We have an order coming from an integrator that builds laser-cutting, welding and deburring cells and hires them out to car-part suppliers. They want a floor-mounted six-axis industrial arm. The cells run three shifts, get moved between jobs, and cut parts that the next customer measures. They'll pay for accuracy, so this is a premium product, but not a money-no-object one. Plan on 600 a year.

It has to carry 45 kg at the tool, with the load's centre 150 mm ahead of the tool face and 180 mm off its axis, plus up to 35 kg of their own kit on top of the forearm. Reach is 2,230 mm from the base axis to the wrist centre. It must work all the way round with no dead sector behind it, and tilt the tool at least 100° either way. Every joint should manage 90°/s, and it should come back to a point within ±0.06 mm. Tools fit the ISO 9409-1-100-6-M8 face.

Their cell frames have a 750 mm square plate for the foot; connectors may overhang at the back. Keep it under 750 kg so their forklift can handle it. Supply is 400 V three-phase from a separate cabinet. There's grinding dust and splashing, so gearing and electrics need IP64. It mustn't drop when the power fails. Wrists take the knocks, so a fitter should be able to change one without stripping the rest of the arm. It works behind a fence, so no need to design for people standing next to it.

**Design reasoning**

**Holding the arm straight out**

The worst steady case is the arm stretched level. I split the reach into 350 mm from the base axis to the shoulder, an 850 mm link, and a forearm 1,020 mm long and 145 mm above the elbow: 350 + 850 + √(1,020² + 145²) = 2,230 mm. The tool face is 170 mm past the wrist centre, so the payload's centre is √(320² + 180²) = 367 mm from the wrist centre, and at worst 850 + 1,030 + 367 = 2,247 mm from the shoulder. That alone is 441 N × 2.247 m = 991 Nm. With the arm's own weight and the 35 kg of kit I estimate 3,020 Nm at the shoulder and 1,050 Nm at the elbow.

A spring or gas counterbalance would cut the shoulder torque, but it adds a wearing part and gets in the way of the link's swing. A 27 Nm servo motor through 175:1 gives 4,725 Nm before losses. I rate the axis at 3,900 Nm, with 8,500 Nm at peak, and leave the counterbalance out.

For the reducers I choose cycloidal units with built-in main bearings. A planetary gearbox would need separate large bearings, and its backlash acts directly at the end of a 2 m arm. The base reducer is sized by tilt: about 9,800 Nm when the shoulder drive peaks, by estimate, against 11,000 Nm allowed. Base and shoulder share one reducer size, one motor and one motor flange.

The link stands on one side only. A two-sided link would be stiffer in twist, but it would trap the forearm housing between its halves. With one side open, the elbow swings 210° one way and 68° the other, and the housing comes off sideways. The price is twist in the link, so it is a closed box with 16 mm walls.

**Turning past the full circle**

"No dead sector" means more than 360° of travel, so I allow ±185°. A fixed stop can't do that, because the stop itself takes up part of the circle. Instead a slotted ring turns on the pedestal. Dogs under the column meet its finger at 136°, then drag it 50.5° until the slot ends on a 20 mm hardened pin, 1.5° past the working range. At the drive's peak the pin sees 6,850 Nm / 0.141 m = 48.6 kN.

The cables need the same freedom. Five trunks make a rolling loop between pedestal and drum, rise through the column, and end at a terminal box in the hood. From there the leads for the four forward motors run in one conduit through the link. The turning band, and then the drum's covers, come off sideways, so the loop can be reached without lifting the arm.

**Three drives through one tube**

The wrist needs 441 N × √(0.32² + 0.18²) = 162 Nm for the payload at the tilt axis, and 79 Nm at the tool axis. Motors at the wrist would be the simple answer. But three of them weigh 21.6 kg, which adds 216 Nm at the elbow, and their cables would have to pass a joint that rolls ±350°. I put them behind the elbow, where they balance part of the forearm, and send the motion forward through three nested shafts. The wrist then has no electrics.

The middle shaft is the delicate one. It is a 25/17 mm tube, 853 mm between its rear bearing and its front spline, and it carries the inner shaft's weight. Taken as a simple span, it whirls at about 4,150 rpm, and it must run at 3,310. That is too close. A needle cage between the middle and outer tubes, 256 mm from the tool-axis motor's flange, shortens the span to 684 mm and lifts the figure to 4,150 × (853/684)² ≈ 6,450 rpm. The tubes turn against each other here, so a dry bush would wear.

In the wrist, bevel gears turn the tilt and tool drives sideways, and two toothed belts carry them along one cheek. Spur gears over 175 and 250 mm would need idlers, each adding backlash. Both belts share one cheek and one cover, so the other cheek can be short. Reducers of 80:1 for roll and tilt and 60:1 for the tool sit at the joints themselves.

**What is made how**

At 600 a year the large hollow shapes suit cored sand castings with machined seats. Base and column are ductile iron: they are stiff, and their weight doesn't load the shoulder. Link, forearm housing, extension, fork and swivel housing are A356 aluminium. The wrist root and motor flanges are rings, so they are turned from 6061-T6. Bevel gears and splined shafts that need hard teeth are 16MnCr5, case-hardened and ground on their bearing seats. The long shafts are 42CrMo4, pulleys C45. Covers are laser-cut sheet: steel on the drum and hood, aluminium on the side boxes and the wrist belts. The fork-lift pockets are welded from S355 plate. Motors, reducers, bearings, belts and seals are bought.

Aluminium hubs are held to the main reducers by friction. At the shoulder, nine M16 screws at about 110 kN each, friction 0.15 and 85 mm radius hold 12.6 kNm against the 8.5 kNm peak. Washers spread the heads' load, but 110 kN on the 466 mm² under each is still 236 MPa, and A356-T6 yields at about 200 MPa. Before release, wider and thicker steel plates must replace them, or the preload will fade.

**Building it and changing a wrist**

The column goes onto the base with its reducer, and the screws are tightened from below through the hollow pedestal. Shoulder drive, fork-lift pockets, link, forearm and extension follow. The forearm is built on a bench, with each belt threaded in slack before its motor slides into it and is drawn outward. The wrist is a finished unit. It plugs onto three splines that engage one after another, 28, 20 and 16.5 mm before it seats, and twelve M6 screws hold it. A pin through two reamed holes zeroes each wrist axis afterwards.

**Moving it by fork-lift**

The column's cone gives a fork nothing to hold, so a steel pocket is screwed to each side. The blades, up to 125 × 50 mm, come in from behind and pass under the link's hub. The bosses stand out to 244 mm, as at 234 mm the cone would bulge into the pockets. On the link's side the conduit lies 30 mm under the blade's way, and a blade longer than about 750 mm also passes inside the conduit's bend at the shoulder, with 10 to 20 mm to spare. This is a weak point: a second person must watch that blade in and out from the side, and the conduit still needs a steel guard or another route, which isn't in the model yet.

For the move, tool and kit come off, the link leans back 30° and the forearm lies level. Shoulder drive, column, forearm with wrist, and link then pull forward, and the base pulls back. By estimate the centre of mass is (81 × 350 + 139 × 140 + 152 × 160 + 57 × 150 − 177 × 32) / 696 = 108 mm ahead of the base axis. The pockets reach from 200 mm ahead of the axis to 115 mm behind it, so the arm rests on the blades without tipping.

Each pocket carries about 696 × 9.81 / 2 = 3,414 N. Its two front screws take 3,414 × 199 / 137 = 4,960 N, and hold 2 × 60 kN × 0.15 = 18 kN by friction. The 8 mm roof would see about 150 MPa at its front end even if the outer wall carried nothing, against a yield strength of 355 MPa. The forearm's motors keep the mast 495 mm behind the axis, so the truck must carry 696 kg at about 600 mm from the heel of its fork.

**Against the brief**

- Payload and forearm kit: to be tested. The drives can hold them, with 3,020 Nm needed and 3,900 Nm rated at the shoulder, the tightest joint; the castings' strength and the roll reducer's tilt rating are still to be proved. At full speed the motor's continuous torque falls to 4.9 kW / 314 rad/s = 15.6 Nm, or 2,730 Nm at the joint, so fast moves at full stretch are for short bursts only; the motor's heating over the customer's cycle must be worked out.
- Three shifts: not shown. The lives of reducers, bearings, bevels and belts have to be calculated for that same cycle.
- Reach: met, 2,230 mm. Full circle: met, ±185°; how long the cable loop lasts is to be tested. Tool tilt: met, ±119°.
- Joint speed: met. The shoulder is slowest at 102°/s, with its motor at 2,975 rpm.
- Repeatability: to be tested. Each bevel pair has 0.2 mm backlash at 22.5 mm radius. Two pairs ahead of the 60:1 tool reducer give 0.05 mm of lost motion 180 mm off the axis. This is a weak point, and the main reducers' lost motion, at the end of a 2 m arm, comes on top. The bevels must be shimmed closer, and the reducers ordered to a lost-motion limit derived from the ±0.06 mm.
- Accuracy of the cut parts: not shown. Bending and twist of link and forearm under load must be calculated, and each arm measured and corrected in its controller.
- Tool face: met, ISO 9409-1-100-6-M8, with six M8 threads on a 100 mm circle.
- Foot: met, 647 × 627 mm. Mass: met as drawn, 696 kg with the fork-lift pockets; 750 − 696 leaves 54 kg for the stronger end stops and the other changes, and the finished arm must be weighed. Strength and balance on the forks, and the blade's clearance to the conduit: to be tested, and the customer's truck must be checked for 696 kg at 600 mm.
- Supply: met, 400 V motors.
- IP64: to be tested. The drum is a guard with plain seams and an open running gap; the boxes, motors and gear housings have to do the sealing.
- Holding without power: every motor has a spring-closed brake. The shoulder's must hold 3,020 / 175 = 17.3 Nm, a rating still to be written into the motor's order; to be tested at full stretch.
- Wrist change: met, without opening the forearm.
- Cost: not costed.

The end buffers take an overrun at set-up speed, not a hit at full speed. After such a crash the base stop's pin, its socket and the ring must be inspected. That is a miss, as an arm that breaks through its stops tears its cables and can strike its own base: before release the stops of base, shoulder and elbow must be resized to halt it at full speed with its full load, without tilting the base reducer beyond its 11,000 Nm, and tested so. Longer buffers may cost some swing, but the base must keep its full circle. The model still has the present, too weak stops.

design.py (build123d, millimetres) builds the pieces and their assembly, and ends with product, the parts list, where each made piece names the folder of its shop programs. Its other words: bodies: what moves as one, the first standing still; joins: how the copies of a body hold; joints: a tree, each at 0 in the pose drawn; couples: gears, screws, belts and cables; followers: pushed along until they touch; cables: drawn only; order: each copy with the way it comes from, and how far; show: about six seconds of the product at work; stands: false if it is held, hung or bolted down; mounted: what a wall, door or bench holds; pushed: stays until it is moved on; yearly: how many are made in a year; spec: the ratings, loads, sizes and flows of such a product; drives: what moves each axis; tools: tool points with their payload. Part 1 of 5:

FILE: design.py
"""Six-axis industrial arm, 45 kg payload, 2230 mm reach. The arm points to -x; the link arm is on +y."""
import math
from collections import namedtuple
from functools import cache

from build123d import *


# ---- Axes
SHOULDER_X, SHOULDER_Z = -350, 815
LINK = 850
ELBOW_RISE, FOREARM, HAND = 145, 1020, 170
ELBOW_Z = SHOULDER_Z + LINK
WRIST_X, WRIST_Z = SHOULDER_X - FOREARM, ELBOW_Z + ELBOW_RISE
A1_RANGE, A2_BACK, A2_FORWARD, A3_BACK, A3_FORWARD, A5_RANGE = 185, 45, 125, 210, 68, 119

# ---- Fits and shop sizes
SLIP, PRESS, LIGHT_PRESS, BEARING_FIT = 0.04, 0.04, 0.02, 0.01  # on the diameter of the shaft
WIDE_SLIP = 0.15  # for spigots over 100 mm
SEAT_FIT = 0.02  # seats of outer rings and dowels are this much under size
DRAFT, LEAD_IN = 1.2, 0.5
PITCH = {3: 0.5, 4: 0.7, 5: 0.8, 6: 1, 8: 1.25, 10: 1.5, 12: 1.75, 14: 1.5, 16: 2, 30: 1.5, 32: 1.5}
TAP_DRILL = {3: 2.5, 4: 3.3, 5: 4.2, 6: 5, 8: 6.8, 10: 8.5, 12: 10.2, 14: 12.5, 16: 14, 32: 30.5}
CLEAR = {4: 4.5, 5: 5.5, 6: 6.6, 8: 9, 10: 11, 12: 13.5, 16: 17.5}
COUNTERBORE = {5: 9.5, 6: 11, 8: 15, 10: 18, 12: 20, 16: 26}
WASHERS, WASHER_SEAT = {6: (6.4, 12, 1.6), 12: (13, 24, 2.5), 16: (17, 30, 3)}, {6: 12.5, 12: 25, 16: 32}  # ISO 7089, 300 HV
GASKET_T, GASKET_GAP = 1, 0.8  # free and squeezed
CAP_HEAD = {3: 5.5, 4: 7, 5: 8.5, 6: 10, 8: 13, 10: 16, 12: 18, 16: 24}  # ISO 4762
KEY, KEY_SEAT, KEY_WAY, LONG_KEY, SHORT_KEY = 4, 2.5, 1.8, 16, 10  # DIN 6885 A, 4 x 4
LOW_KEY, LOW_KEY_H, LOW_KEY_SEAT, LOW_KEY_WAY = 5, 3, 1.9, 1.2  # DIN 6885-3, which leaves 1 mm of the middle shaft's wall
LOCK_WASHERS, LOCKED_SCREWS = {5: (10, 0.6), 6: (11, 0.7)}, ((5, 12), (6, 10), (6, 12), (6, 16))  # button screws with a short grip carry a captive washer
DOWELS = {6: (16, 9.5), 10: (24, 12)}  # ISO 2338: length, and how much of it is pressed in
OIL_PLUG, OIL_PLUGS = 14, {8: (1, 8), 14: (1.5, 10)}  # DIN 906: pitch and length
CLAMP_HOLE = 9  # the castings are screwed to the machine table through these
BEARINGS = {"6004": (20, 42, 12), "6907": (35, 55, 10), "7006": (30, 55, 26), "6010": (50, 80, 16), "6816": (80, 100, 10), "6701": (12, 18, 4), "3202": (15, 35, 15.9)}
CLEARANCE_GROUPS = {"6004": " C3", "6010": " C3", "6907": " C4"}  # ISO 5753: both rings are tight, and the inner one sits on a hub that is itself pressed onto its shaft
SEALS = {48: (65, 8), 40: (55, 8), 35: (55, 8), 16: (22, 3), 15: (21, 3)}  # DIN 3760, by their shafts: outside and width
IDLER_SEAL, SLEEVE, CROSS_SLEEVE = (52, 7), (35, 40, 17), (30, 35, 17)  # the 40 and 35 mm seals run on hardened sleeves, IR 35 x 40 x 17 and IR 30 x 35 x 17
NUT_THREAD, NUT_FACE_D, NUT_D, NUT_T, NUT_SLOT = 30, 38, 45, 7, (5, 2)  # lock nut DIN 981 KM 6
NEEDLE_WALL, NEEDLE_WIDTH = 3, 12  # HK 1512 and HK 1612
CAGE = (24, 28, 10)  # needle cage K 24 x 28 x 10, on a g5 journal in a G6 bore
SNAP_GROOVE_D, SNAP_GROOVE_W, SNAP_T, SNAP_H = 23, 1.3, 1.2, 1.5  # snap ring WR 24
CIRCLIPS = {35: (33, 1.5, 1.6, 3.9, 5.6), 50: (47, 2, 2.15, 5.1, 6.9), 265: (261, 2, 2.15, 6, 6)}  # DIN 471, and a light one for 265: groove diameter, thickness, groove width, height of ring and lugs
BORE_CLIPS = {55: (58, 2, 2.15, 5, 6.8), 80: (83.5, 2.5, 2.65, 7, 8.5)}  # DIN 472, likewise
Spline = namedtuple("Spline", "module teeth length")  # involute, 20 degrees
SPLINE_BACKLASH, RUN_OUT, RUN_OUT_R, ENTRY = 0.015, 9, 3, 1.2  # on each of the two parts; the floor and the corners of the hob's groove; the funnel of a socket

# ---- End stops: polyurethane buffers, which take an overrun at set-up speed, a drive's peak torque, or the arm's weight with a brake released
Buffer = namedtuple("Buffer", "d height stud stud_length")
MAIN_BUFFER, WRIST_BUFFER, OVERRUN = Buffer(50, 20, 10, 16), Buffer(25, 10, 6, 10), 1.5  # degrees beyond each range

# ---- Bought cycloidal reducers: z = 0 on the case's seat, output toward +z
# Standard gear sets, which their maker houses to this robot's seats, bolt circles and input shafts
Reducer = namedtuple("Reducer", "rear spigot flange flange_t nose front face carrier inside plate case_pcd case_n case_screw case_grip out_pcd out_screw out_step input dowel plug oil oil_angles")
LARGE = Reducer(0, 324, 324, 70, 324, 70, 85, 240, 23, 28, 298, 12, 12, 57, 170, 16, 25, 60, 10, 14, 61, (90, 240))  # on A1 the plugs lie at the bottom of the bath
MEDIUM = Reducer(-25, 230, 310, 22, 250, 50, 65, 200, -12, 28, 286, 16, 10, 22, 140, 12, 22, 56, 10, 14, 11, (112.5, 292.5))
SMALL = Reducer(-17, 118, 146, 15, 136, 34, 39, 100, -12, 14, 132, 16, 5, 15, 78, 6, 20, 48, 6, 8, 7.5, (90, 270))
CARRIER_GRIP, CARRIER_PILOT, DOWEL_SLIDE = 32, 12, 1  # cases and carriers are centred by their pilots, so their dowels lie in radial slots, this much longer than wide
SMALL_INPUT_END, SMALL_MOUTH, SMALL_BOLT_SEAT = 30, 52, -5
ELBOW_SEAL_Z, ELBOW_NECK_D = -48, 84  # the A3 case ends in a neck that holds the input shaft's seal
ZERO_D, ZERO_R, ROOT_ZERO_R = 4, 57, 82  # each wrist axis is zeroed by a pin through two holes, in place of a gauge cartridge

# ---- Bought servo motors: z = 0 on the flange, shaft toward +z, sockets on +x
Motor = namedtuple("Motor", "square corner length cap cap_length flange_t spigot spigot_t pcd screw shaft shaft_length key end_screw sockets socket_rise")
MAIN_MOTOR = Motor(190, 32, 262, 160, 45, 18, 180, 4, 215, 12, 32, 58, (10, 3), 8, ((-22, 63), (22, 63)), 17)
ELBOW_MOTOR = MAIN_MOTOR._replace(length=205)
WRIST_MOTOR = Motor(122, 24, 195, 122, 25, 12, 95, 3, 115, 8, 19, 40, (6, 2.5), 6, ((14, 42), (-14, 14)), 30)
SOCKET_D, SOCKET_REACH, PLUG_D, PLUG_LENGTH = 22, 18, 24, 34
DRAW_Z, DRAW_EAR = -6, (65, 72)  # the screws that draw the belt motors outward, and the ears that they bear on

# ---- Motor flange and input shaft of A1 and A2
FLANGE_LENGTH, FLANGE_D, FLANGE_SEAT_D, FLANGE_PILOT_D, FLANGE_PILOT, FLANGE_PCD, FLANGE_GRIP = 80, 256, 268, 200, 10, 232, 64
FLANGE_SCREWS, FILLER_R, FILLER_LEAN = range(15, 360, 90), 104, 10  # A1 is filled from above, beside its motor, to 10 mm over its seat
SEAL_D, SEAL_Z, O_RING, O_GROOVE = 48, 21, (194, 3), (195.4, 4)
INPUT_SPLINE, INPUT_LENGTH, ELBOW_INPUT_LENGTH, INPUT_NECK = Spline(1.5, 18, 30), 122, 172, 24

# ---- Base
FOOT_T, FOOT_R, LOBE_R, LOBE_HALF, LOBES = 32, 285, 322, 17, (60, 180, 300)
ANCHOR_R, ANCHOR_STEP, ANCHOR_D, PIN_D, POCKET_Z, POCKET_W, POCKET_HALF = 295, 7.5, 22, 20, 26, 40, 8.5
TONGUE_X, TONGUE_HALF = 325, 148
PEDESTAL_FOOT_R, PEDESTAL_TOP_R, PEDESTAL_WALL = 165, 138, 20
A1_SEAT_Z = 520
BASE_FACE_Z = A1_SEAT_Z - LARGE.face
DRUM_R, DRUM_T, DRUM_TOP, DRUM_RING_H, DRUM_SCREW_Z = 265, 2, 372, 22, 44
DRUM_BACK, SHELL_SPAN, SEAM_GAP = 80, 140, 0.2  # degrees: a fixed back, and two shells that come off
STRIP_W, STRIP_T, STRIP_ENDS, STRIP_SCREWS = 30, 6, (60, 370), [(x, z) for x in (-8, 8) for z in (80, 330)]
DRUM_WINDOW = (34, 110, 270)  # degrees wide, from and to
BAND_R, BAND_Z, BAND_SCREW_Z, BAND_SCREWS = 270, 355, 477, range(30, 360, 60)
BAND_STRIP_ENDS, BAND_STRIP_SCREWS = (390, 462), [(x, z) for x in (-8, 8) for z in (404, 448)]
BOX_FRONT, BOX_BACK, BOX_HALF, BOX_TOP, BOX_T = 221, 365, 155, 340, 6
BOX_SCREWS = [(x, y) for x in (283, 310) for y in (-100, 100)]
PANEL_W, PANEL_H, PANEL_Z, PANEL_T, PANEL_RIM = 230, 170, 150, 3, 22
SIDE_X, SIDE_Z, SIDE_W, SIDE_H, SIDE_D, SIDE_WALL, SIDE_FLOOR, LID_T = 309, 203, 138, 162, 84, 6, 8, 4
SIDE_PORT, SIDE_PORT_X, SIDE_SCREWS = 50, -30, [(x, y) for x in (-48, 22) for y in (-32, 32)]
LID_SCREWS = [(x * (SIDE_W / 2 - 10), y * (SIDE_H / 2 - 10)) for x in (-1, 1) for y in (-1, 1)]
INLET_Z, INLET_HOLES, INLET_WINDOW = 46, (130, 32), (108, 34)  # cut-out for a size 24B industrial connector
BOARD_W, BOARD_H, BOARD_T, BOARD_HOLES, STANDOFF = 96, 120, 1.6, (86, 108), 12
BOARD_PLUGS = (24, -25), (SIDE_PORT_X, 0)  # supply and bus; resolvers
EARTH_AT, BASE_EARTH = (0, -55), (218, -70)  # in the side box, and on the foot inside the drum
# Each trunk cable: diameter, place in its grommet, radius and height of its loop in the drum, place in the column's slot, height in the hood
Trunk = namedtuple("Trunk", "d port r high rise top")
POWER_TRUNKS = [Trunk(13, (-9, 9), 198, 372, (204, 24), 568), Trunk(13, (-9, -9), 214, 352, (204, 2), 568), Trunk(14, (9, 9), 246, 372, (226, 24), 547), Trunk(10, (9, -9), 230, 352, (226, 2), 547)]  # A1, A2, wrist, A3
DATA_TRUNK, EARTH_D, EARTH_PORT = Trunk(12, (0, 0), 215, 372, (215, -24), 553), 4, (0, -19)
GAUGE_AT, POST_D, POST_TOP, POST_FOOT = (308, -130), 22, 482, (16, 24)  # the post passes freely through the box, and is pressed into the foot
GAUGE_PIN_D, GAUGE_PIN, NOTCH, GAUGE_REACH = 12, 30, 3, 23  # the notches that the zeroing cartridges feel for
# A1 turns more than once round, so its stop is a ring on the pedestal, which the column drags along until a pin ends its slot
DRAG_SEAT_D, DRAG_Z, DRAG_T, DRAG_D, DRAG_PIN, DRAG_SLOT_R, FINGER_R, FINGER_HALF = 265, 409, 20, 390, (20, 45), 150, 250, 6.5
DRAG_CLIP_Z = DRAG_Z + DRAG_T + 0.4  # a light circlip keeps the drag ring down on its ledge; its gap lies over the pin
DOG_R, DOG_ANGLE, DOG_T = (200, 252), 37.5, 40
DRAG_TRAVEL = A1_RANGE + OVERRUN - (180 - DOG_ANGLE - FINGER_HALF)

# ---- Rotating column
DISC_R, DISC_Z, DISC_T, LUG_R, LUG_HALF = 313, 490, 16, 352, 30
BARREL_R, BARREL_BORE_R, A2_SEAT_Y, COLUMN_WALL = 168, 131, 80, 12
CONE_R, CONE_SLOPE, WELL_R, A1_RECESS_R, A1_BORE = 256, 0.18, 138, 169, 22
RIDGE, SLOPE_FOOT, BELLY = (-150, 920), (285, 555), (-185, 500)
FLANK_AT, FLANK_NORMAL = (-512, -86, 840), (0.21, 1, -0.135)
HOOD_X, HOOD_HALF, HOOD_TOP, HOOD_LID_T = 327, 110, 607, 3
HOSE_D, HOSE_X, HOSE_Z, HOSE_Y, HOLDER_Y, HOLDER_SCREWS = 35, 280, 553, 250, 288, [(-24, 0), (24, 0)]  # conduit NW 29; its y in the link arm and on the disc
GLAND_HOLE, GLAND_T, GLAND_SCREWS, FOOT_BLEND = 36, 5, [(-30, 0), (30, 0)], 24
RISER_X, RISER_SLOT = 215, (50, 120)  # where the trunk cables rise
LIFT_BOSSES, LIFT_Y, LIFT_TOP, LIFT_W = (-46, 91), 244, 668, 38
LIFT_ROOM, LIFT_ENDS, LIFT_BACK, LIFT_GRIP, LIFT_WALL = (130, 60), (-200, 115), 28, 15, 8  # the fork-lift pockets: width and height inside, and their ends along x
STOP_R, STOP_HALF, STOP_Y, STOP_T, STOP_ROOT, BUFFER_Y = (178, 228), 16, 153, 56, 20, 126

# ---- Link arm
LINK_Y, LINK_PARTING, LINK_WALL = A2_SEAT_Y + LARGE.face, 186, 16
LOW_HUB_R, TOP_HUB_R, WAIST, HUB_RING_R = 146, 135, 100, 160
LINK_CROWN = ((338, -160), (382, 400), (328, 1010))
LOW_DISH_R, TOP_DISH_R, LUG_Y, GAUGE_ARC, GAUGE_ON_ARC = 110, 102, 100, (172, 249, 194), (184, 243.5)
ELBOW_STOP_R, WINDOW, BUSH_T = (162, 214), (52, 222, 306, 25), 20  # the harness passes each hub through a window (half width, from and to y, corner)

# ---- Arm housing, from the A3 axis
TUBE_R, ARM_FRONT, ARM_REAR, ARM_HALF, ARM_WALL, ARM_HUB_R = 97, -450, 225, 78, 12, 146
A3_SEAT_Y, A3_MOTOR_Y, A3_MOTOR_TURN = LINK_Y - MEDIUM.face, -54, 60
PAD_RISE, PAD_RING_D, PAD_BOSS_D = 2, 198, 36  # the motors stand on raised, machined pads
BELT_SPAN, WING_REAR, WING_Y, SEAT_WALL = 145, 172, -217, 18
PADS, PAD_W, PAD_HALF, PAD_TOP = (-191, 194), 28, 73, 252
WEB_X, TUBE_FLANGE, ARM_PILOT_D, ARM_PILOT, ARM_PCD = (102, 128), 32, 76, 4, 100
ARM_SPIGOT = ARM_PILOT - 0.4  # the extension seats on its flange alone
HOSE_PORT, PORT_D, CAP_HEAD_D, FIN_GAUGE = (-227, 78), 32, 48, (6, -200)
SLEEVE_D, SLEEVE_BEND, SLEEVE_ANGLE, SLEEVE_SLOT, CLIP_AT = 26, 78, 35, (30, 74, 38), (86, -28)  # the leads leave the arm by a slot (middle, length, width), and pass a clip
FIN_Y, BELT_PORTS = (72, 88), [(130, WING_Y, 156), (180, ARM_HALF, 72)]  # the tension of the motor belts is measured through these

# ---- Extension and wrist, from the wrist point
EXTENSION, EXT_REAR_D, EXT_FRONT_D, EXT_COLLAR, EXT_FLANGE = 200, 149, 188, 38, 20
ROOT_REAR = FOREARM + ARM_FRONT - EXTENSION
ROOT_D, ROOT_LENGTH, ROOT_SEAT, ROOT_PILOT_D, ROOT_PCD, ROOT_GRIP = 182, 55, 21, 140, 166, 48
ROOT_SCREWS = [way * (90 + step) for way in (1, -1) for step in (-32, -22, -12, 12, 22, 32)]
FORK_FACE = ROOT_REAR - ROOT_SEAT - SMALL.face
FORK_REAR, NECK_R, THROAT, FLAT_Y, FLAT_HALF = FORK_FACE + 3, 75, 126, -75, 55
CHEEK_R, CHEEK_IN, CHEEK_FLOOR, CHEEK_RIM, CHEEK_WALL, COVER_T = 62, 67, 77, 118, 11, 4
EAR_R, EAR_OUT, EAR_DISC, EAR_DISC_R, CARRIER_BOLT_GRIP = 73, -120, -123, 50, 20
A5_SEAT_Y, A6_SEAT, SWIVEL_R, SWIVEL_FLAT = -57, 98, 75, 65
EAR_IN = A5_SEAT_Y - SMALL.face
PITCH_CROSS, ROLL_CROSS, CROSS_BEARING, CROSS_FLOOR, CAP_D = 250, 175, 36, 30, 62  # the two cross shafts
JOURNAL_PCD, JOURNAL_GRIP, JOURNAL_TOP = 67, 7.5, 78
TOOL_D, TOOL_PCD, TOOL_RECESS, TOOL_SKIRT_D = 125, 100, 63, 134  # ISO 9409-1-100-6-M8
A5_STOP_ALONG, A5_STOP_HALF = 83, 15  # the swivel's nose meets the buffers in the throat this far from the axis

# ---- Wrist drive train
OUTER_TUBE, MIDDLE_TUBE, INNER_D, STEM_D, PITCH_SHAFT_D, TAPER = (35, 27), (24, 17), 12, 16, 15, 1 / 10
BEVEL_MODULE, BEVEL_TEETH, BEVEL_FACE, BEVEL_BACKLASH, BEVEL_BORE, PULLEY_SEAT_D = 2.5, 18, 9, 0.2, 18, 30
BELT_PITCH, BELT_LINE, BELT_BACK, BELT_WIDTH = 5, 0.57, 1.7, 15
GROOVE_DEPTH, GROOVE_R, GROOVE_FLARE, GROOVE_TIP_R = 2.1, 1.55, 10, 0.5  # for 5MGT belts
# Each pulley has one rim, and the two on a belt have theirs on opposite sides, so the second slides into the belt
MOTOR_TEETH, MOTOR_TRACK, MOTOR_RIM_D, MOTOR_RIM_T = 42, (24, 41), 69, 2
WRIST_TEETH, ROLL_TRACK, PITCH_TRACK, WRIST_RIM_D, WRIST_RIM_T = 48, (79, 96.5), (98, 115.5), 80, 1
PULLEY_NUT, PULLEY_RECESS_D, TAPER_END, END_WASHER = 90, 54, 110.5, (26, 3)
THROW, TENSIONER_SEAT = 3.5, CHEEK_FLOOR - 1.5  # an eccentric moves each roller 3.5 mm either way, which takes up 2 mm of belt
WRIST_BELTS = {"Roll": (600, ROLL_CROSS, 1, sum(ROLL_TRACK) / 2), "Pitch": (750, PITCH_CROSS, -1, sum(PITCH_TRACK) / 2)}  # length, span, roller above or below, y
# along the forearm's axis, forward from the middle motor's flange
A4_TRACK = tuple(z + ARM_REAR - WING_REAR for z in MOTOR_TRACK)
NEST, REAR_BEARING, WRIST_POINT = 82, 103, ARM_REAR + FOREARM
OUTER_ENDS, MIDDLE_ENDS, INNER_ENDS = (97, WRIST_POINT - 338), (66, WRIST_POINT - 294), (40.5, WRIST_POINT - 269.5)
# The wrist plugs onto three splines, which enter one after the other: 28, 20 and 16.5 mm before it seats
OUTER_SPLINE, MIDDLE_SPLINE, INNER_SPLINE = Spline(0.7, 48, 28), Spline(0.7, 33, 22), Spline(0.7, 15, 17)
STEM_END, HEEL_BEARING, NOSE_BEARING = 286, 33, 29  # from the wrist point; from the apexes of the two drive bevels
OUTER_SEAT, SHAFT_SEAT, KEY_AT, DRAWN_OVER, BAR_CHAMFER = ARM_REAR - ARM_FRONT - ARM_PILOT - BEARINGS["6907"][2], 30, 11, 1, 1.5  # between their ends the tubes stay as drawn
STEADY_DEPTH = 178  # two ball bearings this deep in the middle shaft carry the inner one
RACE_DEPTH, RACE_LENGTH, CAGE_WAY_D, CAGE_FLOAT = 168, 18, 28.25, 0.2  # a needle cage this deep in the outer shaft keeps the middle one from whirling
LIP_D, LIP_Z = 19, MIDDLE_ENDS[0] - 4  # the middle pulley is pressed on until this lip meets the shaft's end

X, Y, Z = Vector(1, 0, 0), Vector(0, 1, 0), Vector(0, 0, 1)


# ---- Sketches and features
def polar(r, angle):
    return r * math.cos(math.radians(angle)), r * math.sin(math.radians(angle))


def frame(origin, z, x):
    return Plane(origin, x_dir=x, z_dir=z).location


def side(y):
    """The side elevation (x, z) at y."""
    return Plane.XZ.offset(-y)


def figure(points, plane=Plane.XY, radius=0):
    """A polygon, with its corners rounded."""
    with BuildSketch() as sketch:
        Polygon(*points, align=None)
        if radius:
            fillet(sketch.vertices(), radius)
    face = sketch.face()
    return plane * (face if face.normal_at().Z > 0 else -face)


def oblong(x0, x1, y0, y1, plane=Plane.XY, radius=0):
    return figure([(x0, y0), (x1, y0), (x1, y1), (x0, y1)], plane, radius)


def sector(r0, r1, a0, a1, plane=Plane.XY, radius=0):
    with BuildSketch() as sketch:
        with BuildLine():
            for r in (r0, r1):
                ThreePointArc(polar(r, a0), polar(r, (a0 + a1) / 2), polar(r, a1))
            for a in (a0, a1):
                Line(polar(r0, a), polar(r1, a))
        make_face()
        if radius:
            fillet(sketch.vertices(), radius)
    face = sketch.face()
    return plane * (face if face.normal_at().Z > 0 else -face)


def rod(d, start, end, end_d=None):
    """A cylinder or cone between two points."""
    start, end = Vector(start), Vector(end)
    plane, length = Plane(start, z_dir=end - start), (end - start).length
    return Solid.make_cone(d / 2, end_d / 2, length, plane) if end_d else Solid.make_cylinder(d / 2, length, plane)


def block(x0, x1, y0, y1, z0, z1):
    return Solid.make_box(x1 - x0, y1 - y0, z1 - z0, Plane((x0, y0, z0)))


def drafted(face, ahead, behind=0, angle=DRAFT):
    """A face drawn along its normal and against it, with draft both ways."""
    with BuildPart() as part:
        for sketch, length in ((face, ahead), (-face, behind)):
            if length:
                extrude(sketch, length, taper=angle)
    return part.part


def steps(z, *lands):
    """A stepped contour (r, z) from z on: each land is (diameter, where it ends)."""
    points = []
    for d, end in lands:
        points += [(d / 2, z), (d / 2, end)]
        z = end
    return points


def contour(outside, inside=None, lead=LEAD_IN):
    """The half section of a turned piece, with a lead-in chamfer on every square outer corner."""
    points = [*outside, *(inside or [(0, outside[0][1]), (0, outside[-1][1])])[::-1]]
    points = [Vector(p) for p, q in zip(points, points[1:] + points[:1]) if math.dist(p, q) > 1e-6]
    section = []
    for before, p, after in zip(points[-1:] + points, points, points[1:] + points[:1]):
        a, b = p - before, after - p
        size = min(lead, a.length / 2.5, b.length / 2.5)
        if p.X and size > 0.25 and a.normalized().cross(b.normalized()).Z > 0.99:
            section += [p - a.normalized() * size, p + b.normalized() * size]
        else:
            section.append(p)
    return [(p.X, p.Y) for p in section]


def spun(section):
    """A half section revolved about z."""
    return Solid.revolve(figure(section, Plane.XZ), 360, Axis.Z)


def ring(bore, d, z0, z1):
    return spun([(bore / 2, z0), (d / 2, z0), (d / 2, z1), (bore / 2, z1)])


def seat(at, along, *lands):
    """What is bored away under a face: lands (diameter, depth), with a lead-in at the mouth."""
    r = lands[0][0] / 2
    section = [(0, -10), (r + 1, -10), (r + 1, 0), (r, 1), *steps(1, *lands)[1:], (0, lands[-1][1])]
    return Plane(at, z_dir=along).location * spun(section)


Drilling = namedtuple("Drilling", "kind at along d depth")


def holes(kind, places, along, d, depth):
    """kind: drill, ream, sink (flat floor), tap (blind) or tap through."""
    return [Drilling(kind, Vector(at), Vector(along), d, depth) for at in places]


def drill_depth(hole):
    return hole.depth + 3 * PITCH[hole.d] if hole.kind == "tap" else hole.depth


def drill(drillings):
    """Cuts the holes from the piece that is being built."""
    for kinds in (("sink",), ("drill", "ream", "tap", "tap through")):
        tools = []
        for hole in (h for h in drillings if h.kind in kinds):
            lands = [(hole.d, hole.depth), *([(TAP_DRILL[hole.d], drill_depth(hole))] if hole.kind == "tap" else [])]
            tools.append(Plane(hole.at, z_dir=hole.along).location * spun([(0, -1), *steps(-1, *lands), (0, lands[-1][1])]))
        if tools:
            add(tools, mode=Mode.SUBTRACT)


def circle(place, pcd, angles, z=0):
    """Points of a bolt circle in the frame place."""
    return [(place * Pos(*polar(pcd / 2, a), z)).position for a in angles]


def way(place):
    return Plane(place).z_dir


def case_angles(reducer):
    """The small reducers go without the four screws that would break through the swivel housing's flat."""
    angles = [(k + 0.5) * 360 / reducer.case_n for k in range(reducer.case_n)]
    return [a for a in angles if reducer is not SMALL or abs(a % 180 - 90) > 15]


def carrier_angles(reducer, turn=0):
    """Three groups of three screws."""
    return [turn + 90 + group + k * reducer.out_step for group in (0, 120, 240) for k in (-1, 0, 1)]


CORNERS, QUARTERS, SIXTHS, EIGHTHS = range(45, 360, 90), range(0, 360, 90), range(30, 360, 60), [22.5 + 45 * k for k in range(8)]


def case_dowels(place, reducer):
    return circle(place, reducer.case_pcd, [258.75 if reducer is SMALL else 90])


def carrier_dowels(place, reducer):
    return circle(place, *((89, (40, 260)) if reducer is SMALL else (reducer.out_pcd, [30])), reducer.face)


def dowel_seats(spots, along, d):
    return holes("ream", spots, along, d - SEAT_FIT, DOWELS[d][1] + 0.5)


def dowel_holes(spots, along, d):
    """In the part that slips over the dowels."""
    return holes("ream", spots, along, d + SEAT_FIT, DOWELS[d][0] - DOWELS[d][1] + 0.5)


def case_holes(place, reducer):
    """The tapped ring and the dowel hole under a reducer's case."""
    tapped = holes("tap", circle(place, reducer.case_pcd, case_angles(reducer)), -way(place), reducer.case_screw, 12 if reducer is SMALL else 26)
    return tapped + dowel_seats(case_dowels(place, reducer), -way(place), reducer.dowel)


def carrier_holes(place, reducer, spot_faces=COUNTERBORE):
    """Spot-faced holes and the dowel hole of the hub on a main reducer's carrier."""
    heads = circle(place, reducer.out_pcd, carrier_angles(reducer), reducer.face + CARRIER_GRIP + 4)
    return [*holes("sink", heads, -way(place), spot_faces[reducer.out_screw], 4), *holes("drill", heads, -way(place), CLEAR[reducer.out_screw], CARRIER_GRIP + 6),
            *dowel_seats(carrier_dowels(place, reducer), way(place), reducer.dowel)]


def buffer_holes(places, buffer):
    return [Drilling("tap", place.position, -way(place), buffer.stud, buffer.stud_length + 2) for place in places]


def buffer_seat(plane, r, angle, sense):
    """The seat of a main buffer whose face lies on a radius; z runs toward what meets it, which comes from the side of sense."""
    along, across = [plane.from_local_coords(polar(1, a)) - plane.origin for a in (angle, angle + 90 * sense)]
    return frame(plane.origin + along * r - across * MAIN_BUFFER.height, across, along)


def points(place, spots, z=0):
    return [(place * Pos(x, y, z)).position for x, y in spots]


def spigot_d(d):
    return d - (SLIP if d <= 100 else WIDE_SLIP)


def oil_holes(place, d, z, wall, angles=(90, 270), size=OIL_PLUG, kind="tap through"):
    """Filler and drain in a round wall."""
    return [Drilling(kind, at, (circle(place, 0, [0], z)[0] - at).normalized(), size, wall) for at in circle(place, d, angles, z)]


def seat_d(size):
    """The thin rings of the steady bearings take less interference."""
    return BEARINGS[size][1] - (BEARING_FIT if size == "6701" else SEAT_FIT)


def key_seat(d, z, length, width=KEY, depth=KEY_SEAT):
    """DIN 6885 seat on the +x side of a shaft."""
    with BuildPart() as part:
        with BuildSketch(Plane((d / 2 - depth, 0, z), x_dir=Z, z_dir=X)):
            SlotOverall(length, width)
        extrude(amount=width)
    return part.part


def key_way(d, z0, z1, width=KEY, depth=KEY_WAY):
    """DIN 6885 keyway on the +x side of a bore."""
    return block(0, d / 2 + depth, -width / 2, width / 2, z0, z1)


def clip_groove(d, z):
    return ring(CIRCLIPS[d][0], d + 2, z, z + CIRCLIPS[d][2])


def bore_groove(d, z):
    return ring(d - 2, BORE_CLIPS[d][0], z, z + BORE_CLIPS[d][2])


def pulley_d(teeth):
    return teeth * BELT_PITCH / math.pi - 2 * BELT_LINE


def belt_span(a, ra, b, rb):
    """Where a belt that runs anticlockwise leaves one wheel and meets the next; a roller on its back has a negative radius."""
    line = b - a
    normal = Vector(polar(1, math.degrees(math.atan2(line.Y, line.X) - math.acos((ra - rb) / line.length))))
    return a + normal * ra, b + normal * rb


ROLLER_R = BEARINGS["3202"][1] / 2


def roller_height(which):
    """How far from the line of the pulleys the roller stands, at mid-span, when the belt is taut."""
    length, span, *_ = WRIST_BELTS[which]
    r, back = pulley_d(WRIST_TEETH) / 2 + BELT_LINE, ROLLER_R + BELT_BACK - BELT_LINE

    def path(height):
        a, b = belt_span(Vector(span, 0), r, Vector(span / 2, height), -back)
        return span + 2 * math.pi * r + 2 * (b - a).length + 2 * (r + back) * math.radians((b - a).get_angle(-X))

    return min((k / 10 for k in range(100, 400)), key=lambda height: abs(path(height) - length))


def tensioner_place(which):
    """On the roller's axis, in the middle of its travel; the eccentric's screw lies on +x."""
    _, span, s, _ = WRIST_BELTS[which]
    return frame((span / 2, 0, s * roller_height(which)), Y, X)


# ---- Where the joints' parts sit: z runs from motor to output
HOME = Location()
AT_SHOULDER, AT_ELBOW, AT_WRIST = Pos(SHOULDER_X, 0, SHOULDER_Z), Pos(SHOULDER_X, 0, ELBOW_Z), Pos(WRIST_X, 0, WRIST_Z)
A1 = frame((0, 0, A1_SEAT_Z), -Z, X)
A2_HUB, A3_HUB = frame((0, A2_SEAT_Y, 0), Y, X), frame((0, A3_SEAT_Y, 0), Y, X)
A2, A3 = AT_SHOULDER * A2_HUB, AT_ELBOW * A3_HUB
A3_PAD = frame((0, A3_MOTOR_Y, 0), Y, X) * Rot(0, 0, A3_MOTOR_TURN)
A4_PAD, A5_PAD, A6_PAD = frame((WING_REAR, -BELT_SPAN, ELBOW_RISE), -X, -Z), frame((ARM_REAR, 0, ELBOW_RISE - BELT_SPAN), -X, -Y), frame((ARM_REAR, 0, ELBOW_RISE), -X, Z)
TUBE_END = frame((ARM_FRONT, 0, ELBOW_RISE), -X, Y)
ROOT = frame((ROOT_REAR, 0, 0), -X, Y)
A4_HUB, A5_HUB, A6_HUB = frame((ROOT_REAR - ROOT_SEAT, 0, 0), -X, Y), frame((0, A5_SEAT_Y, 0), -Y, X), frame((-A6_SEAT, 0, 0), -X, Z)
IDLER, ROLL_SHAFT, PITCH_SHAFT = [frame((x, 0, 0), Y, X) for x in (0, ROLL_CROSS, PITCH_CROSS)]
MOTOR_BOX, DATA_BOX = [frame((SIDE_X, s * BOX_HALF, SIDE_Z), s * Y, X) for s in (-1, 1)]


# ---- Base frame
@cache
def base_skin(stock=0):
    top = BASE_FACE_Z + CARRIER_PILOT + stock
    with BuildPart() as part:
        with BuildSketch(Plane.XY.offset(-stock), mode=Mode.PRIVATE) as foot:
            with BuildLine():
                for a in LOBES:
                    lobe = ThreePointArc(*(polar(LOBE_R, a + k * LOBE_HALF) for k in (-1, 0, 1)))
                    ThreePointArc(lobe @ 1, polar(FOOT_R, a + 60), polar(LOBE_R, a + 120 - LOBE_HALF))
            make_face()
            add(oblong(0, TONGUE_X, -TONGUE_HALF, TONGUE_HALF, radius=15))
        add(drafted(foot.sketch.face(), FOOT_T + stock))
        fillet(part.edges().group_by(Axis.Z)[-1], 3)
        ring_top = FOOT_T + DRUM_RING_H
        add(spun([(DRUM_R - 17, 20), (DRUM_R + 1.2 * stock, 20), (DRUM_R + 0.9 * stock, ring_top), (DRUM_R - 15, ring_top)]))  # the drum stands round this ring
        add(spun([(0, 20), (PEDESTAL_FOOT_R + 16, 20), (PEDESTAL_FOOT_R + 15, FOOT_T), (PEDESTAL_FOOT_R, FOOT_T + 18), (PEDESTAL_TOP_R, BASE_FACE_Z), (PEDESTAL_TOP_R - 0.5, top), (0, top)]))
    return part.part


def base_room(stock=0):
    ceiling, r0, r1 = BASE_FACE_Z - CARRIER_GRIP - 2, PEDESTAL_FOOT_R - PEDESTAL_WALL, PEDESTAL_TOP_R - PEDESTAL_WALL
    inside = spun([(0, -40), (r0 + 2, -40), (r0 + 4, -stock), (r1 + 3, ceiling - 10), (r1 - 7, ceiling), (0, ceiling)])
    recess = spun([(0, BASE_FACE_Z - 3), (52, BASE_FACE_Z - 3), (52.3 + stock / 10, BASE_FACE_Z + stock), (LARGE.carrier / 2 - stock - 1, BASE_FACE_Z + stock), (LARGE.carrier / 2 - stock, BASE_FACE_Z + 20), (0, BASE_FACE_Z + 20)])
    return [inside, recess]


def radial(r, angle, z):
    return frame((*polar(r, angle), z), (*polar(1, angle), 0), Z)


def anchor_places(offsets, z):
    return circle(HOME, 2 * ANCHOR_R, [a + k * ANCHOR_STEP for a in LOBES for k in offsets], z)


BASE_CLAMPS = holes("drill", circle(HOME, 70, CORNERS, BASE_FACE_Z - 3), -Z, CLAMP_HOLE, CARRIER_GRIP + 2)
SHELL_ANGLES, SHELL_SCREWS, BACK_SCREWS = [s * (DRUM_BACK + SHELL_SPAN) / 2 for s in (1, -1)], (-45, 45), (-25, 25)
DRUM_SCREWS = [radial(DRUM_R, a, DRUM_SCREW_Z) for a in (*BACK_SCREWS, *(middle + a for middle in SHELL_ANGLES for a in SHELL_SCREWS))]
POST_SEAT, DRAG_PIN_AT = FOOT_T - 1, radial(DRAG_SLOT_R - 1 - DRAG_PIN[1], 180, DRAG_Z + 1 + DRAG_T / 2)
BASE_HOLES = [
    *holes("drill", anchor_places((-1, 1), POCKET_Z), -Z, ANCHOR_D, POCKET_Z + 2),  # six M20 anchor bolts
    *holes("ream", anchor_places((0,), POCKET_Z), -Z, PIN_D, POCKET_Z + 2), *carrier_holes(A1, LARGE),
    *holes("sink", [(x, y, 0) for x, y in BOX_SCREWS], Z, COUNTERBORE[6], 10), *holes("drill", [(x, y, 0) for x, y in BOX_SCREWS], Z, CLEAR[6], FOOT_T + 2),
    *(Drilling("tap through", p.position, -way(p), 6, 19) for p in DRUM_SCREWS), *holes("tap", [(*BASE_EARTH, FOOT_T)], -Z, 5, 10),
    *holes("sink", [(*GAUGE_AT, FOOT_T)], -Z, POST_D + 2, FOOT_T - POST_SEAT), *holes("ream", [(*GAUGE_AT, POST_SEAT)], -Z, POST_FOOT[0], POST_SEAT + 2),
    *holes("ream", [(-DRAG_SEAT_D / 2, 0, DRAG_PIN_AT.position.Z)], X, DRAG_PIN[0] - SEAT_FIT, DRAG_SEAT_D / 2 + DRAG_PIN_AT.position.X + 0.5)]


def make_base_frame():
    with BuildPart() as part:
        add(base_skin())
        add(base_room(), mode=Mode.SUBTRACT)
        add(seat((0, 0, BASE_FACE_Z + CARRIER_PILOT), -Z, (LARGE.carrier, CARRIER_PILOT)), mode=Mode.SUBTRACT)
        add([ring(DRAG_SEAT_D, DRAG_D, DRAG_Z, A1_SEAT_Z), clip_groove(DRAG_SEAT_D, DRAG_CLIP_Z)], mode=Mode.SUBTRACT)
        with BuildSketch(Plane.XY.offset(POCKET_Z)):
            for a in LOBES:
                SlotArc(CenterArc((0, 0), ANCHOR_R, a - POCKET_HALF, 2 * POCKET_HALF, mode=Mode.PRIVATE), POCKET_W)
        extrude(amount=10, mode=Mode.SUBTRACT)
        drill(BASE_CLAMPS + BASE_HOLES)
    return part.part


def make_drag_ring():
    """Its finger and the middle of its slot lie on -x."""
    slot = DRAG_TRAVEL + math.degrees(math.asin(DRAG_PIN[0] / DRAG_SEAT_D))
    with BuildPart() as part:
        with BuildSketch() as outline:
            Circle(DRAG_D / 2)
            add(sector(DRAG_D / 2 - 10, FINGER_R, 180 - FINGER_HALF, 180 + FINGER_HALF))
            fillet(outline.vertices().filter_by_position(Axis.X, -FINGER_R, 0), 5)
            Circle(DRAG_SEAT_D / 2 + 0.3, mode=Mode.SUBTRACT)
            add(sector(DRAG_SEAT_D / 2 - 10, DRAG_SLOT_R + 2, 180 - slot, 180 + slot, radius=3), mode=Mode.SUBTRACT)
        extrude(amount=DRAG_T, dir=Z)
    return part.part


# ---- Rotating column
def column_profile(inset=0):
    """Side elevation: barrel, ridge, sloping back and belly."""
    hub, r = Vector(SHOULDER_X, SHOULDER_Z), BARREL_R
    touch = [hub + Vector(polar(r, math.degrees(math.atan2(p[1] - hub.Y, p[0] - hub.X) + s * math.acos(r / (Vector(p) - hub).length)))) for p, s in ((RIDGE, 1), (BELLY, -1))]
    with BuildSketch() as sketch:
        with BuildLine():
            ThreePointArc(touch[0], hub - X * r, touch[1])
            Polyline(touch[1], BELLY, (BELLY[0], DISC_Z - 30), (SLOPE_FOOT[0], DISC_Z - 30), SLOPE_FOOT, RIDGE, touch[0])
        make_face()
        if inset:
            offset(amount=-inset, kind=Kind.INTERSECTION)
        fillet(sketch.vertices().sort_by_distance(RIDGE)[0], 30 - inset)
    return side(0) * sketch.face()


def flank(inset=0):
    """All that lies outside the column's slanted -y face."""
    return Plane(FLANK_AT, z_dir=FLANK_NORMAL).offset(inset).location * block(-2000, 2000, -2000, 2000, -800, 0)


@cache
def column_body(inset=0):
    """The cone, and the wedge that carries the barrel, both trimmed to the side elevation."""
    with BuildPart() as part:
        add(block(-600, -35, -300, A2_SEAT_Y - 2 - inset, DISC_Z + 8, 1100))
        add(flank(inset), mode=Mode.SUBTRACT)
        add(rod(2 * (CONE_R - inset), (0, 0, DISC_Z + 8), (0, 0, DISC_Z + 508), 2 * (CONE_R - inset - 500 * CONE_SLOPE)))
        if not inset:
            with BuildSketch(Plane.XZ):
                with BuildLine():
                    blend = RadiusArc((CONE_R + 17, DISC_Z + 11), (CONE_R - 5.5, DISC_Z + 34), FOOT_BLEND)
                    Polyline(blend @ 1, (CONE_R - 9, DISC_Z + 8), (CONE_R + 17, DISC_Z + 8), blend @ 0)
                make_face()
            revolve(axis=Axis.Z)
        add(drafted(column_profile(inset), 300, 300), mode=Mode.INTERSECT)
    return part.part


A1_STOPS = [buffer_seat(Plane.XY.offset(DRAG_Z + DRAG_T / 2), sum(DOG_R) / 2, s * DOG_ANGLE, s) for s in (1, -1)]
A2_STOPS = [AT_SHOULDER * buffer_seat(side(BUFFER_Y), sum(STOP_R) / 2, 90 + s * (STOP_HALF + span + OVERRUN), -s) for s, span in ((1, A2_FORWARD), (-1, A2_BACK))]


def stop_dog(place):
    """Hangs from the disc beside the cable slot, and meets the drag ring's finger."""
    s, half = Plane(place).y_dir.Z, (DOG_R[1] - DOG_R[0]) / 2
    outline = [(-half, -half), (half - 8, -half), (half - 8, DISC_Z + 8 - place.position.Z), (-half, DISC_Z + 8 - place.position.Z)]
    return place * Solid.extrude(figure([(r, z * s) for r, z in outline], radius=4), (0, 0, -DOG_T))

def stop_block(place):
    """A horn that reaches past the reducer, rooted along the barrel."""
    s = Plane(place).y_dir.Y
    outline = [(-60, STOP_ROOT), (-38, STOP_ROOT), (27, LUG_Y - 6), (27, STOP_Y), (-35, STOP_Y), (-35, A2_SEAT_Y - 6), (-60, A2_SEAT_Y - 6)]
    return place * Solid.extrude(figure([(r, (y - BUFFER_Y) * s) for r, y in outline], radius=5), (0, 0, -STOP_T))


@cache
def column_skin(stock=0):
    with BuildPart() as part:
        with BuildSketch(Plane.XY.offset(DISC_Z)):
            Circle(DISC_R)
            Polygon((0, 0), polar(DISC_R - 1, -LUG_HALF - 12), polar(LUG_R, -LUG_HALF), polar(LUG_R, LUG_HALF), polar(DISC_R - 1, LUG_HALF + 12), align=None)
            add(sector(DISC_R - 60, LUG_R, -LUG_HALF, LUG_HALF))
        extrude(amount=DISC_T + 2)
        add(drafted(oblong(-400, 400, DISC_Z - 50, DISC_Z + DISC_T + 1, side(0)), 340, 340, 1), mode=Mode.INTERSECT)
        add(ring(2 * BAND_R - 28, 2 * (BAND_R + stock) - 0.2, BAND_SCREW_Z - 11, DISC_Z + 1))  # carries the band
        add(column_body())
        add(rod(2 * BARREL_R - 4, (SHOULDER_X, 0, SHOULDER_Z), (SHOULDER_X, A2_SEAT_Y + stock, SHOULDER_Z)))
        add(drafted(oblong(150, HOOD_X + 6, DISC_Z + 4, HOOD_TOP + 1, side(0), 6), HOOD_HALF, HOOD_HALF) & block(0, HOOD_X, -200, 200, 0, 1000))
        add([drafted(oblong(x - LIFT_W / 2 - 3, x + LIFT_W / 2 + 3, LIFT_TOP - 105, LIFT_TOP + 3, side(0), 12), LIFT_Y, LIFT_Y, 1) for x in LIFT_BOSSES])
        add([*map(stop_block, A2_STOPS), *map(stop_dog, A1_STOPS)])
        add(A2_STOPS[1] * rod(MAIN_BUFFER.d + 3, (0, 0, 0), (0, 0, MAIN_BUFFER.height)), mode=Mode.SUBTRACT)
    return part.part


def riser_slot(z, grow=0):
    w, h = RISER_SLOT[0] / 2 + grow, RISER_SLOT[1] / 2 + grow
    return oblong(RISER_X - w, RISER_X + w, -h, h, Plane.XY.offset(z), 20 + grow)


@cache
def column_room(stock=0):
    """The sand core: cavity, motor well, barrel, reducer recess, cable hood and cable ways."""
    seat_top, floor = A1_SEAT_Z + 38, DISC_Z + DISC_T
    with BuildPart() as part:
        add(column_body(COLUMN_WALL))
        add(block(-700, 700, -400, 400, 0, floor), mode=Mode.SUBTRACT)
        add(rod(2 * BARREL_R - 10, (SHOULDER_X, -300, SHOULDER_Z), (SHOULDER_X, 100, SHOULDER_Z)), mode=Mode.SUBTRACT)
        add(spun([(0, DISC_Z), (184, DISC_Z), (182, A1_SEAT_Z + 10), (166, seat_top), (0, seat_top)]), mode=Mode.SUBTRACT)
        add(spun(contour(steps(DISC_Z - 5, (2 * A1_RECESS_R, A1_SEAT_Z - stock), (FLANGE_SEAT_D - 2 * stock, A1_SEAT_Z + A1_BORE), (2 * WELL_R, 1000)), lead=0)))
        add(rod(2 * BARREL_BORE_R, (SHOULDER_X, -230, SHOULDER_Z), (SHOULDER_X, A2_SEAT_Y + 20, SHOULDER_Z)))
        add(rod(56, (SHOULDER_X + 100, -55, SHOULDER_Z - 55), (SHOULDER_X + 175, -55, SHOULDER_Z - 96)))  # the A2 leads
        add(Solid.extrude(oblong(175, HOOD_X - 14, -HOOD_HALF + 12, HOOD_HALF - 12, Plane.XY.offset(floor + 4), 8), (0, 0, HOOD_TOP - floor - 17)))
        add(Solid.extrude(oblong(-HOOD_HALF + 26, HOOD_HALF - 26, floor + 14, HOOD_TOP - 22, Plane.YZ.offset(HOOD_X - 30), 10), (50, 0, 0)))
        extrude(riser_slot(DISC_Z - 5), 50)
    return part.part


def gland_holes(place):
    return holes("drill", [place.position], -way(place), GLAND_HOLE, 16) + holes("tap through", points(place, GLAND_SCREWS), -way(place), 5, 14)


HOOD_Z, HOOD_GLAND = (DISC_Z + DISC_T + HOOD_TOP) / 2 - 1, frame((HOSE_X, HOOD_HALF, HOSE_Z), Y, X)
HOLDER = Pos(0, 0, DISC_Z + DISC_T + 1) * Rot(-1, 0, 0) * Pos(0, HOLDER_Y, 0)  # on the disc's draft
HOOD_SCREWS = [(y * (HOOD_HALF - 15), z * 30) for y in (-1, 1) for z in (-1, 1)]
BAND_PLACES = [radial(BAND_R, a, BAND_SCREW_Z) for a in BAND_SCREWS]
LIFT_PLACES = [(x, LIFT_TOP - drop) for x in LIFT_BOSSES for drop in (20, 55)]
GAUGE_Z = DISC_Z + DISC_T - 1
A2_GAUGE = Vector(polar(*GAUGE_ON_ARC)[0], LINK_PARTING, polar(*GAUGE_ON_ARC)[1])  # from the A2 axis
A2_NOTCH, A3_NOTCH = AT_SHOULDER.position + A2_GAUGE - Y * GAUGE_REACH, Vector(FIN_GAUGE[0], FIN_Y[0] + GAUGE_REACH, LINK + FIN_GAUGE[1])
COLUMN_HOLES = [
    *(h for s in (-1, 1) for h in holes("tap through", [(x, s * LIFT_Y, z) for x, z in LIFT_PLACES], -s * Y, 12, 60)),  # for the fork-lift pockets
    *case_holes(A1, LARGE), *case_holes(A2, LARGE), *(Drilling("tap through", p.position, -way(p), 6, 16) for p in BAND_PLACES),
    *holes("tap through", [(HOOD_X, y, HOOD_Z + z) for y, z in HOOD_SCREWS], -X, 5, 20), *buffer_holes(A1_STOPS + A2_STOPS, MAIN_BUFFER),
    *gland_holes(HOOD_GLAND), *holes("tap through", points(HOLDER, HOLDER_SCREWS), -way(HOLDER), 6, DISC_T),
    *holes("tap through", [(*GAUGE_AT, GAUGE_Z)], -Z, 12, DISC_T), *holes("ream", [(A2_NOTCH.X, STOP_Y, A2_NOTCH.Z)], -Y, GAUGE_PIN_D, GAUGE_PIN - A2_NOTCH.Y + STOP_Y)]


def make_rotating_column():
    with BuildPart() as part:
        add(column_skin())
        add(column_room(), mode=Mode.SUBTRACT)
        add([seat(A2.position, -Y, (FLANGE_SEAT_D, 24)), rod(2 * BARREL_R - 1, A2.position, A2.position + Y * 20)], mode=Mode.SUBTRACT)
        add(seat(A1.position, Z, (FLANGE_SEAT_D, A1_BORE)), mode=Mode.SUBTRACT)
        drill(COLUMN_HOLES)
    return part.part


# ---- Fork-lift pocket: z = 0 on the column's bosses, and x as on the column
LIFT_POCKETS = [frame((0, s * LIFT_Y, LIFT_TOP - 37.5), s * Y, X) for s in (-1, 1)]
LIFT_SCREWS = [(x, y) for x in LIFT_BOSSES for y in (-17.5, 17.5)]


def make_lift_pocket():
    """The screw heads are sunk, clear of the blade, and are reached through the outer wall."""
    (width, height), (start, end) = LIFT_ROOM, LIFT_ENDS
    half, top = height / 2, LIFT_BACK + width + LIFT_WALL
    with BuildPart() as part:
        add(block(start, end, -half - LIFT_WALL, half + LIFT_WALL, 0, top))
        add(block(start - 1, end + 1, -half, half, LIFT_BACK, top - LIFT_WALL), mode=Mode.SUBTRACT)
        heads = points(HOME, LIFT_SCREWS, LIFT_BACK)
        drill([*holes("drill", points(HOME, LIFT_SCREWS, top), -Z, COUNTERBORE[12], LIFT_WALL + 1),
               *holes("sink", heads, -Z, COUNTERBORE[12], LIFT_BACK - LIFT_GRIP), *holes("drill", heads, -Z, CLEAR[12], LIFT_BACK + 1)])
    return part.part


# ---- Link arm, from the A2 axis
def link_outline(inset=0):
    with BuildSketch() as sketch:
        Circle(LOW_HUB_R - inset)
        with Locations((0, LINK)):
            Circle(TOP_HUB_R - inset)
        lean = math.degrees(math.asin((LOW_HUB_R - WAIST) / LINK))
        low, top = Vector(polar(LOW_HUB_R - inset, lean)), Vector(polar(WAIST - inset, lean)) + Y * LINK
        Polygon(low, top, (-top.X, top.Y), (-low.X, low.Y), align=None)
        fillet(sketch.vertices().filter_by_position(Axis.Y, LINK - TOP_HUB_R, LINK - 20), 260 + inset)
    return side(LINK_PARTING) * sketch.face()


@cache
def link_body(inset=0):
    """The waisted beam, crowned on the outside and bevelled on the inside."""
    with BuildPart() as part:
        add(drafted(link_outline(inset), LINK_PARTING - LINK_Y - inset, 220, 1.5))
        with BuildSketch(Plane.YZ):
            with BuildLine():
                crown = ThreePointArc(*((y - inset, z) for y, z in LINK_CROWN))
                Polyline(crown @ 1, (100, LINK_CROWN[-1][1]), (100, LINK_CROWN[0][1]), crown @ 0)
            make_face()
        extrude(amount=200, both=True, mode=Mode.INTERSECT)
        fillet([e for e in part.edges() if e.bounding_box().min.Y > 280], 26 - inset)
        if not inset:
            chamfer([e for e in part.edges() if e.bounding_box().max.Y < LINK_Y + 1], 15)
    return part.part


@cache
def link_skin(stock=0):
    face = LINK_Y - CARRIER_PILOT - stock
    with BuildPart() as part:
        add(link_body())
        add(rod(2 * HUB_RING_R, (0, LINK_PARTING, 0), (0, face, 0), 2 * HUB_RING_R - (LINK_PARTING - face) / 15))
        add(rod(2 * TOP_HUB_R - 16, (0, LINK_PARTING, LINK), (0, face, LINK), 2 * TOP_HUB_R - 16 - (LINK_PARTING - face) / 15))
        add(drafted(sector(LOW_HUB_R - 20, GAUGE_ARC[2], *GAUGE_ARC[:2], side(LINK_PARTING), 5), 19))  # carries the A2 gauge
        for z, (r0, r1), a in ((0, STOP_R, 90), (LINK, ELBOW_STOP_R, 270)):  # the stop lugs of A2 and A3
            loft([Pos(0, 0, z) * sector(r0 - grow, r1 + grow, a - STOP_HALF - grow / 3, a + STOP_HALF + grow / 3, side(y), 5) for y, grow in ((LUG_Y, -0.5), (LINK_Y + 2, 1))], ruled=True)
    return part.part


def link_dishes():
    floor = LINK_Y + CARRIER_GRIP + 2
    return [frame((0, floor, z), Y, X) * spun([(0, 0), (r - 8, 0), (r - 3, 5), (r + 4, 230), (0, 230)]) for z, r in ((0, LOW_DISH_R), (LINK, TOP_DISH_R))]


def link_window(z, grow=0):
    half, y0, y1, corner = WINDOW
    return oblong(-half - grow, half + grow, y0 - grow, y1 + grow, Plane.XY.offset(z), corner + grow)


@cache
def link_room():
    with BuildPart() as part:
        add(link_body(LINK_WALL))
        add([rod(2 * r + 2 * LINK_WALL + 30, (0, 100, z), (0, 450, z)) for z, r in ((0, LOW_DISH_R), (LINK, TOP_DISH_R))], mode=Mode.SUBTRACT)
        add(Solid.extrude(link_window(60), (0, 0, LINK - 120)))
        add(link_dishes())
    return part.part


def link_recesses(stock=0):
    return [frame((0, LINK_Y, z), -Y, X) * spun([(0, -3), (46, -3), (46.3 + stock / 10, stock), (d / 2 - stock - 1, stock), (d / 2 - stock, 25), (0, 25)]) for z, d in ((0, LARGE.carrier), (LINK, MEDIUM.carrier))]


TOP_HUB, LINK_EARTH = Pos(0, 0, LINK) * A3_HUB, frame((0, LINK_Y + CARRIER_GRIP + 2, 0), Y, Z)
LINK_CLAMPS = [h for hub in (A2_HUB, TOP_HUB) for h in holes("drill", circle(hub, 60, CORNERS, LINK_Y + 3 - hub.position.Y), Y, CLAMP_HOLE, CARRIER_GRIP + 2)]
LINK_HOLES = [*carrier_holes(A2_HUB, LARGE, WASHER_SEAT), *carrier_holes(TOP_HUB, MEDIUM, WASHER_SEAT), *holes("tap through", [A2_GAUGE], -Y, 12, 21),
              *holes("ream", [(A3_NOTCH.X, LUG_Y, A3_NOTCH.Z)], Y, GAUGE_PIN_D, A3_NOTCH.Y + GAUGE_PIN - LUG_Y), *holes("tap", [LINK_EARTH.position], -Y, 5, 10)]


def make_link_arm():
    with BuildPart() as part:
        add(link_skin())
        add([link_room(), *link_recesses()], mode=Mode.SUBTRACT)
        add([seat((0, LINK_Y - CARRIER_PILOT, z), Y, (r.carrier, CARRIER_PILOT)) for z, r in ((0, LARGE), (LINK, MEDIUM))], mode=Mode.SUBTRACT)
        drill(LINK_CLAMPS + LINK_HOLES)
    return part.part


# ---- Arm housing, from the A3 axis
def arm_profile(y, lift, inset):
    """Side elevation of the keel under the tube; lift raises its belly."""
    r, rear = ARM_HUB_R - lift - inset, ARM_REAR + 20
    with BuildSketch() as sketch:
        with BuildLine():
            hub = ThreePointArc(*(polar(r, a) for a in (233, 265, 292)))
            Polyline(hub @ 1, (ARM_REAR - 30, -72 + lift / 3 + inset), (rear, -72 + lift / 3 + inset), (rear, ELBOW_RISE + 20), (-365 + inset, ELBOW_RISE + 20), (-365 + inset, 88 + lift + inset), hub @ 0)
        make_face()
    return side(y) * sketch.face()


def wing(inset=0):
    """The housing of the A4 belt, with its wedge-shaped nose."""
    rear = WING_REAR - (SEAT_WALL if inset else PAD_RISE)
    outlines = [(WING_Y + inset, [(73, 234), (100, 236), (38, 221), (31, 179), (130, 76)]), (0, [(67, 240), (95, 241.5), (-45, 209), (-45, 185), (108, 69)])]
    with BuildPart() as part:
        for y, ((low, high), *nose) in outlines:
            with BuildSketch(side(y)) as sketch:
                Polygon((rear + inset, low), (rear + inset, high), *nose, align=None)
                if inset:
                    offset(amount=-inset, kind=Kind.INTERSECTION)
                fillet([v for v in sketch.vertices() if v.X < rear - 1], 6 if inset else 12)
        loft(ruled=True)
    return part.part
